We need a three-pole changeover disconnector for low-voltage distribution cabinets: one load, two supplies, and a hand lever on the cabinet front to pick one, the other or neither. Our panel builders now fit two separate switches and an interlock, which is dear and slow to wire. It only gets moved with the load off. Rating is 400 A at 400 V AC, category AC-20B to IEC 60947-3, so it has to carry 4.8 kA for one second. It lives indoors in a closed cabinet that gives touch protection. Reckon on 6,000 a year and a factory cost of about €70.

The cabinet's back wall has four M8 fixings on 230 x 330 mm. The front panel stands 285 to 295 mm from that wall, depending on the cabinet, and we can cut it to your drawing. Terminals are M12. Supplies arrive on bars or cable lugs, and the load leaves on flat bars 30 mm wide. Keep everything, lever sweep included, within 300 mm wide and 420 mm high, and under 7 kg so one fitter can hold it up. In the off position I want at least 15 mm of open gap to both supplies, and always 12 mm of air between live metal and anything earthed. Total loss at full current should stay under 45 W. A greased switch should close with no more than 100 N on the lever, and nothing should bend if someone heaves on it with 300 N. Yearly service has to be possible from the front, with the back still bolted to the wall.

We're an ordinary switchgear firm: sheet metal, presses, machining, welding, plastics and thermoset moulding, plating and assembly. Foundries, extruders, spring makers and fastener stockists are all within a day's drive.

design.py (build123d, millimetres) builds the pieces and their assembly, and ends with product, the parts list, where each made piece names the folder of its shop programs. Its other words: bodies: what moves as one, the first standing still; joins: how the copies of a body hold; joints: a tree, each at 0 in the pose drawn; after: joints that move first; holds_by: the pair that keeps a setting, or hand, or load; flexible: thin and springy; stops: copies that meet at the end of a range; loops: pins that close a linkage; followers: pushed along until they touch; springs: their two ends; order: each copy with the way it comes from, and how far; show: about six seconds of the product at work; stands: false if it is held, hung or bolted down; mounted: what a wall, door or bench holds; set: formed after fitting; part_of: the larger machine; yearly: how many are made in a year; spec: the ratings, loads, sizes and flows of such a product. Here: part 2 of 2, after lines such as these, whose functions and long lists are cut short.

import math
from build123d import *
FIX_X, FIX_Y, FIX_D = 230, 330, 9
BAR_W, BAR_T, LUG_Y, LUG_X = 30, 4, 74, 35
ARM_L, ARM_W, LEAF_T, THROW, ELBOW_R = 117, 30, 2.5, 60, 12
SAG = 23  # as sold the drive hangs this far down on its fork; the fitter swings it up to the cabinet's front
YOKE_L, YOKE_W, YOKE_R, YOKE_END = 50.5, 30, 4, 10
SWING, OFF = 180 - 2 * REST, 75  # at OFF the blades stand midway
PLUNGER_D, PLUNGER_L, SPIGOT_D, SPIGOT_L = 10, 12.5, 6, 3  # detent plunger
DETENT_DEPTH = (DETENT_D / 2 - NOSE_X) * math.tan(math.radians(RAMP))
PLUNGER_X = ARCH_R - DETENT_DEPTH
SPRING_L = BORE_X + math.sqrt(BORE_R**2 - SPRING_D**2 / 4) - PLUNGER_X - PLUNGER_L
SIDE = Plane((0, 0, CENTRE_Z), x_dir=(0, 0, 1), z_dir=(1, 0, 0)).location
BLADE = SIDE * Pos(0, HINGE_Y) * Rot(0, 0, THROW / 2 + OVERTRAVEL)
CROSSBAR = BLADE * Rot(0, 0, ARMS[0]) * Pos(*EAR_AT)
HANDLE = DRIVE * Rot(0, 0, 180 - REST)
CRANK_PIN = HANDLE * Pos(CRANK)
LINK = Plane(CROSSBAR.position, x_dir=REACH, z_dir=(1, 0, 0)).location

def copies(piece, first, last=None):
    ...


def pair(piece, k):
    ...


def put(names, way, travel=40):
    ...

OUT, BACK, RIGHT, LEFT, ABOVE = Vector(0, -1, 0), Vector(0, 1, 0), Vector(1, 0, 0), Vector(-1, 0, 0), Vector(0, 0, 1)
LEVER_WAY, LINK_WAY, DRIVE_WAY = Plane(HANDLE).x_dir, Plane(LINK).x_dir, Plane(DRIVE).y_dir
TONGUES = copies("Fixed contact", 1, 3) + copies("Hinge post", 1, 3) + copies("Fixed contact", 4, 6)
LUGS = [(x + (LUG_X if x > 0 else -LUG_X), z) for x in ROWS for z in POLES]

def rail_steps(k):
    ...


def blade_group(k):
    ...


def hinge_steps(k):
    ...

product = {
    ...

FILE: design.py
    "joints": [
        {"name": "fitting", "type": "hinge", "on": "frame", "moves": "drive", "at": CROSSBAR.position, "axis": LEFT, "range": [0, SAG], "holds_by": "hand"},
        {"name": "handle", "type": "hinge", "on": "drive", "after": {"fitting": SAG}, "moves": "handle", "at": HANDLE.position, "axis": LEFT, "range": [0, SWING], "holds_by": ["Plunger-1", "Arch-1"]},
        {"name": "throw", "type": "hinge", "on": "frame", "moves": "blades", "at": BLADE.position, "axis": LEFT},
        {"name": "fork", "type": "hinge", "on": "blades", "moves": "link", "at": CROSSBAR.position, "axis": LEFT},
        {"name": "detent", "type": "slide", "on": "handle", "moves": "plunger", "at": (HANDLE * Pos(YOKE_L, 0)).position, "axis": LEVER_WAY, "range": [0, DETENT_DEPTH + 0.1]},
    ],
    "loops": [{"between": ["link", "handle"], "at": CRANK_PIN.position, "axis": LEFT}],
    "stops": [{"joint": "handle", "at": end, "between": ["Sleeve-1", "Bracket-1"]} for end in (0, SWING)],
    "followers": [{"joint": "detent", "between": ["Plunger-1", "Arch-1"], "toward": -1}],
    "springs": [{"copy": "Detent spring-1", "from": ["plunger", (HANDLE * Pos(PLUNGER_X + PLUNGER_L, 0)).position],
                 "to": ["handle", (HANDLE * Pos(PLUNGER_X + PLUNGER_L + SPRING_L, 0)).position]}],
    "order": [
        {"put": ["Base plate-1"]}, put(copies("Clinch nut", 1, 6), BACK), put("Label-1", OUT),
        *[step for k in (1, 2, 3) for step in rail_steps(k)],
        *[put(copies(piece, 1, 6), OUT) for piece in ("Washer", "Spring washer", "Rail screw")],  # drawn tight once the closed blades have lined up the outer rails
        {"group": "blades", "steps": [
            blade_group(2), {"put": ["@blade 2"]}, put("Fork-1", LINK_WAY, 160), put("Crossbar-1", RIGHT, 220),
            *[put(f"Circlip-{k}", LEFT if k % 2 else RIGHT, 60) for k in (1, 2, 3, 4)],
            blade_group(1), put("@blade 1", LEFT), blade_group(3), put("@blade 3", RIGHT)]},
        put("@blades", OUT, 60), *[step for k in (1, 2, 3) for step in hinge_steps(k)],
        {"group": "drive", "steps": [
            {"group": "lever", "steps": [{"put": ["Lever half-1"]}, put("Lever half-2", RIGHT), put(copies("Lever rivet", 1, 3), RIGHT), put("Yoke-1", -LEVER_WAY),
                                         put("Knob-1", LEVER_WAY), put("Detent spring-1", -LEVER_WAY, 80), put("Plunger-1", -LEVER_WAY, 80)]},
            {"group": "crank", "steps": [{"put": ["Crank pin-1"]}, put("Sector-1", LEFT), put("Rod-1", RIGHT), put("Sleeve-1", RIGHT), put("Sector-2", RIGHT)]},
            {"put": ["Bracket-1"]}, put("@crank", DRIVE_WAY, 120), put("Arch-1", DRIVE_WAY, 80), put(pair("Carriage bolt", 1), DRIVE_WAY),
            put(copies("Washer", 7, 8), -DRIVE_WAY), put(copies("Spring washer", 16, 17), -DRIVE_WAY), put(copies("Nut", 1, 2), -DRIVE_WAY),
            put("@lever", LEVER_WAY, 120),  # a toggle clamp holds it against the detent spring
            put("Driver screw-1", RIGHT, 50), put("Spring washer-18", LEFT), put("Nut-3", LEFT), put("Pivot pin-1", LEFT, 50), put("Rod nut-1", -LINK_WAY)]},
        put("@drive", LINK_WAY), {"put": ["Locknut-4"], "path": [list(LINK_WAY * -22), list(Plane(LINK).y_dir * -100)]},
    ],
    "show": [{"move": {"fitting": SAG, "handle": angle}, "seconds": 1.2} for angle in (0, OFF, SWING, OFF, 0)],
    "spec": {
        "volts": 400, "amps": 400, "hz": 50, "ka": 4.8, "watts_lost": 37, "cooling": "AN", "ip": 0, "grams": 6240,
        "mates": [*[[copy, "lug M12", (SIDE * Pos(x, LUG_Y, z + BAR_T / 2)).position, RIGHT] for copy, (x, z) in zip(TONGUES, LUGS)],
                  ["Base plate-1", f"holes {FIX_X}x{FIX_Y}"]],
        "work": [{"drive": "handle", "by": "hand", "out": "throw", "travel": THROW, "newtons": 33000}],
        "loads": [{"joint": "handle", "newtons": 343}],
    },
    "stands": False,
    "mounted": ["Base plate-1"],  # the carriage bolts go into the cabinet's front too, once the drive is swung up
    "part_of": "distribution cabinet",
}
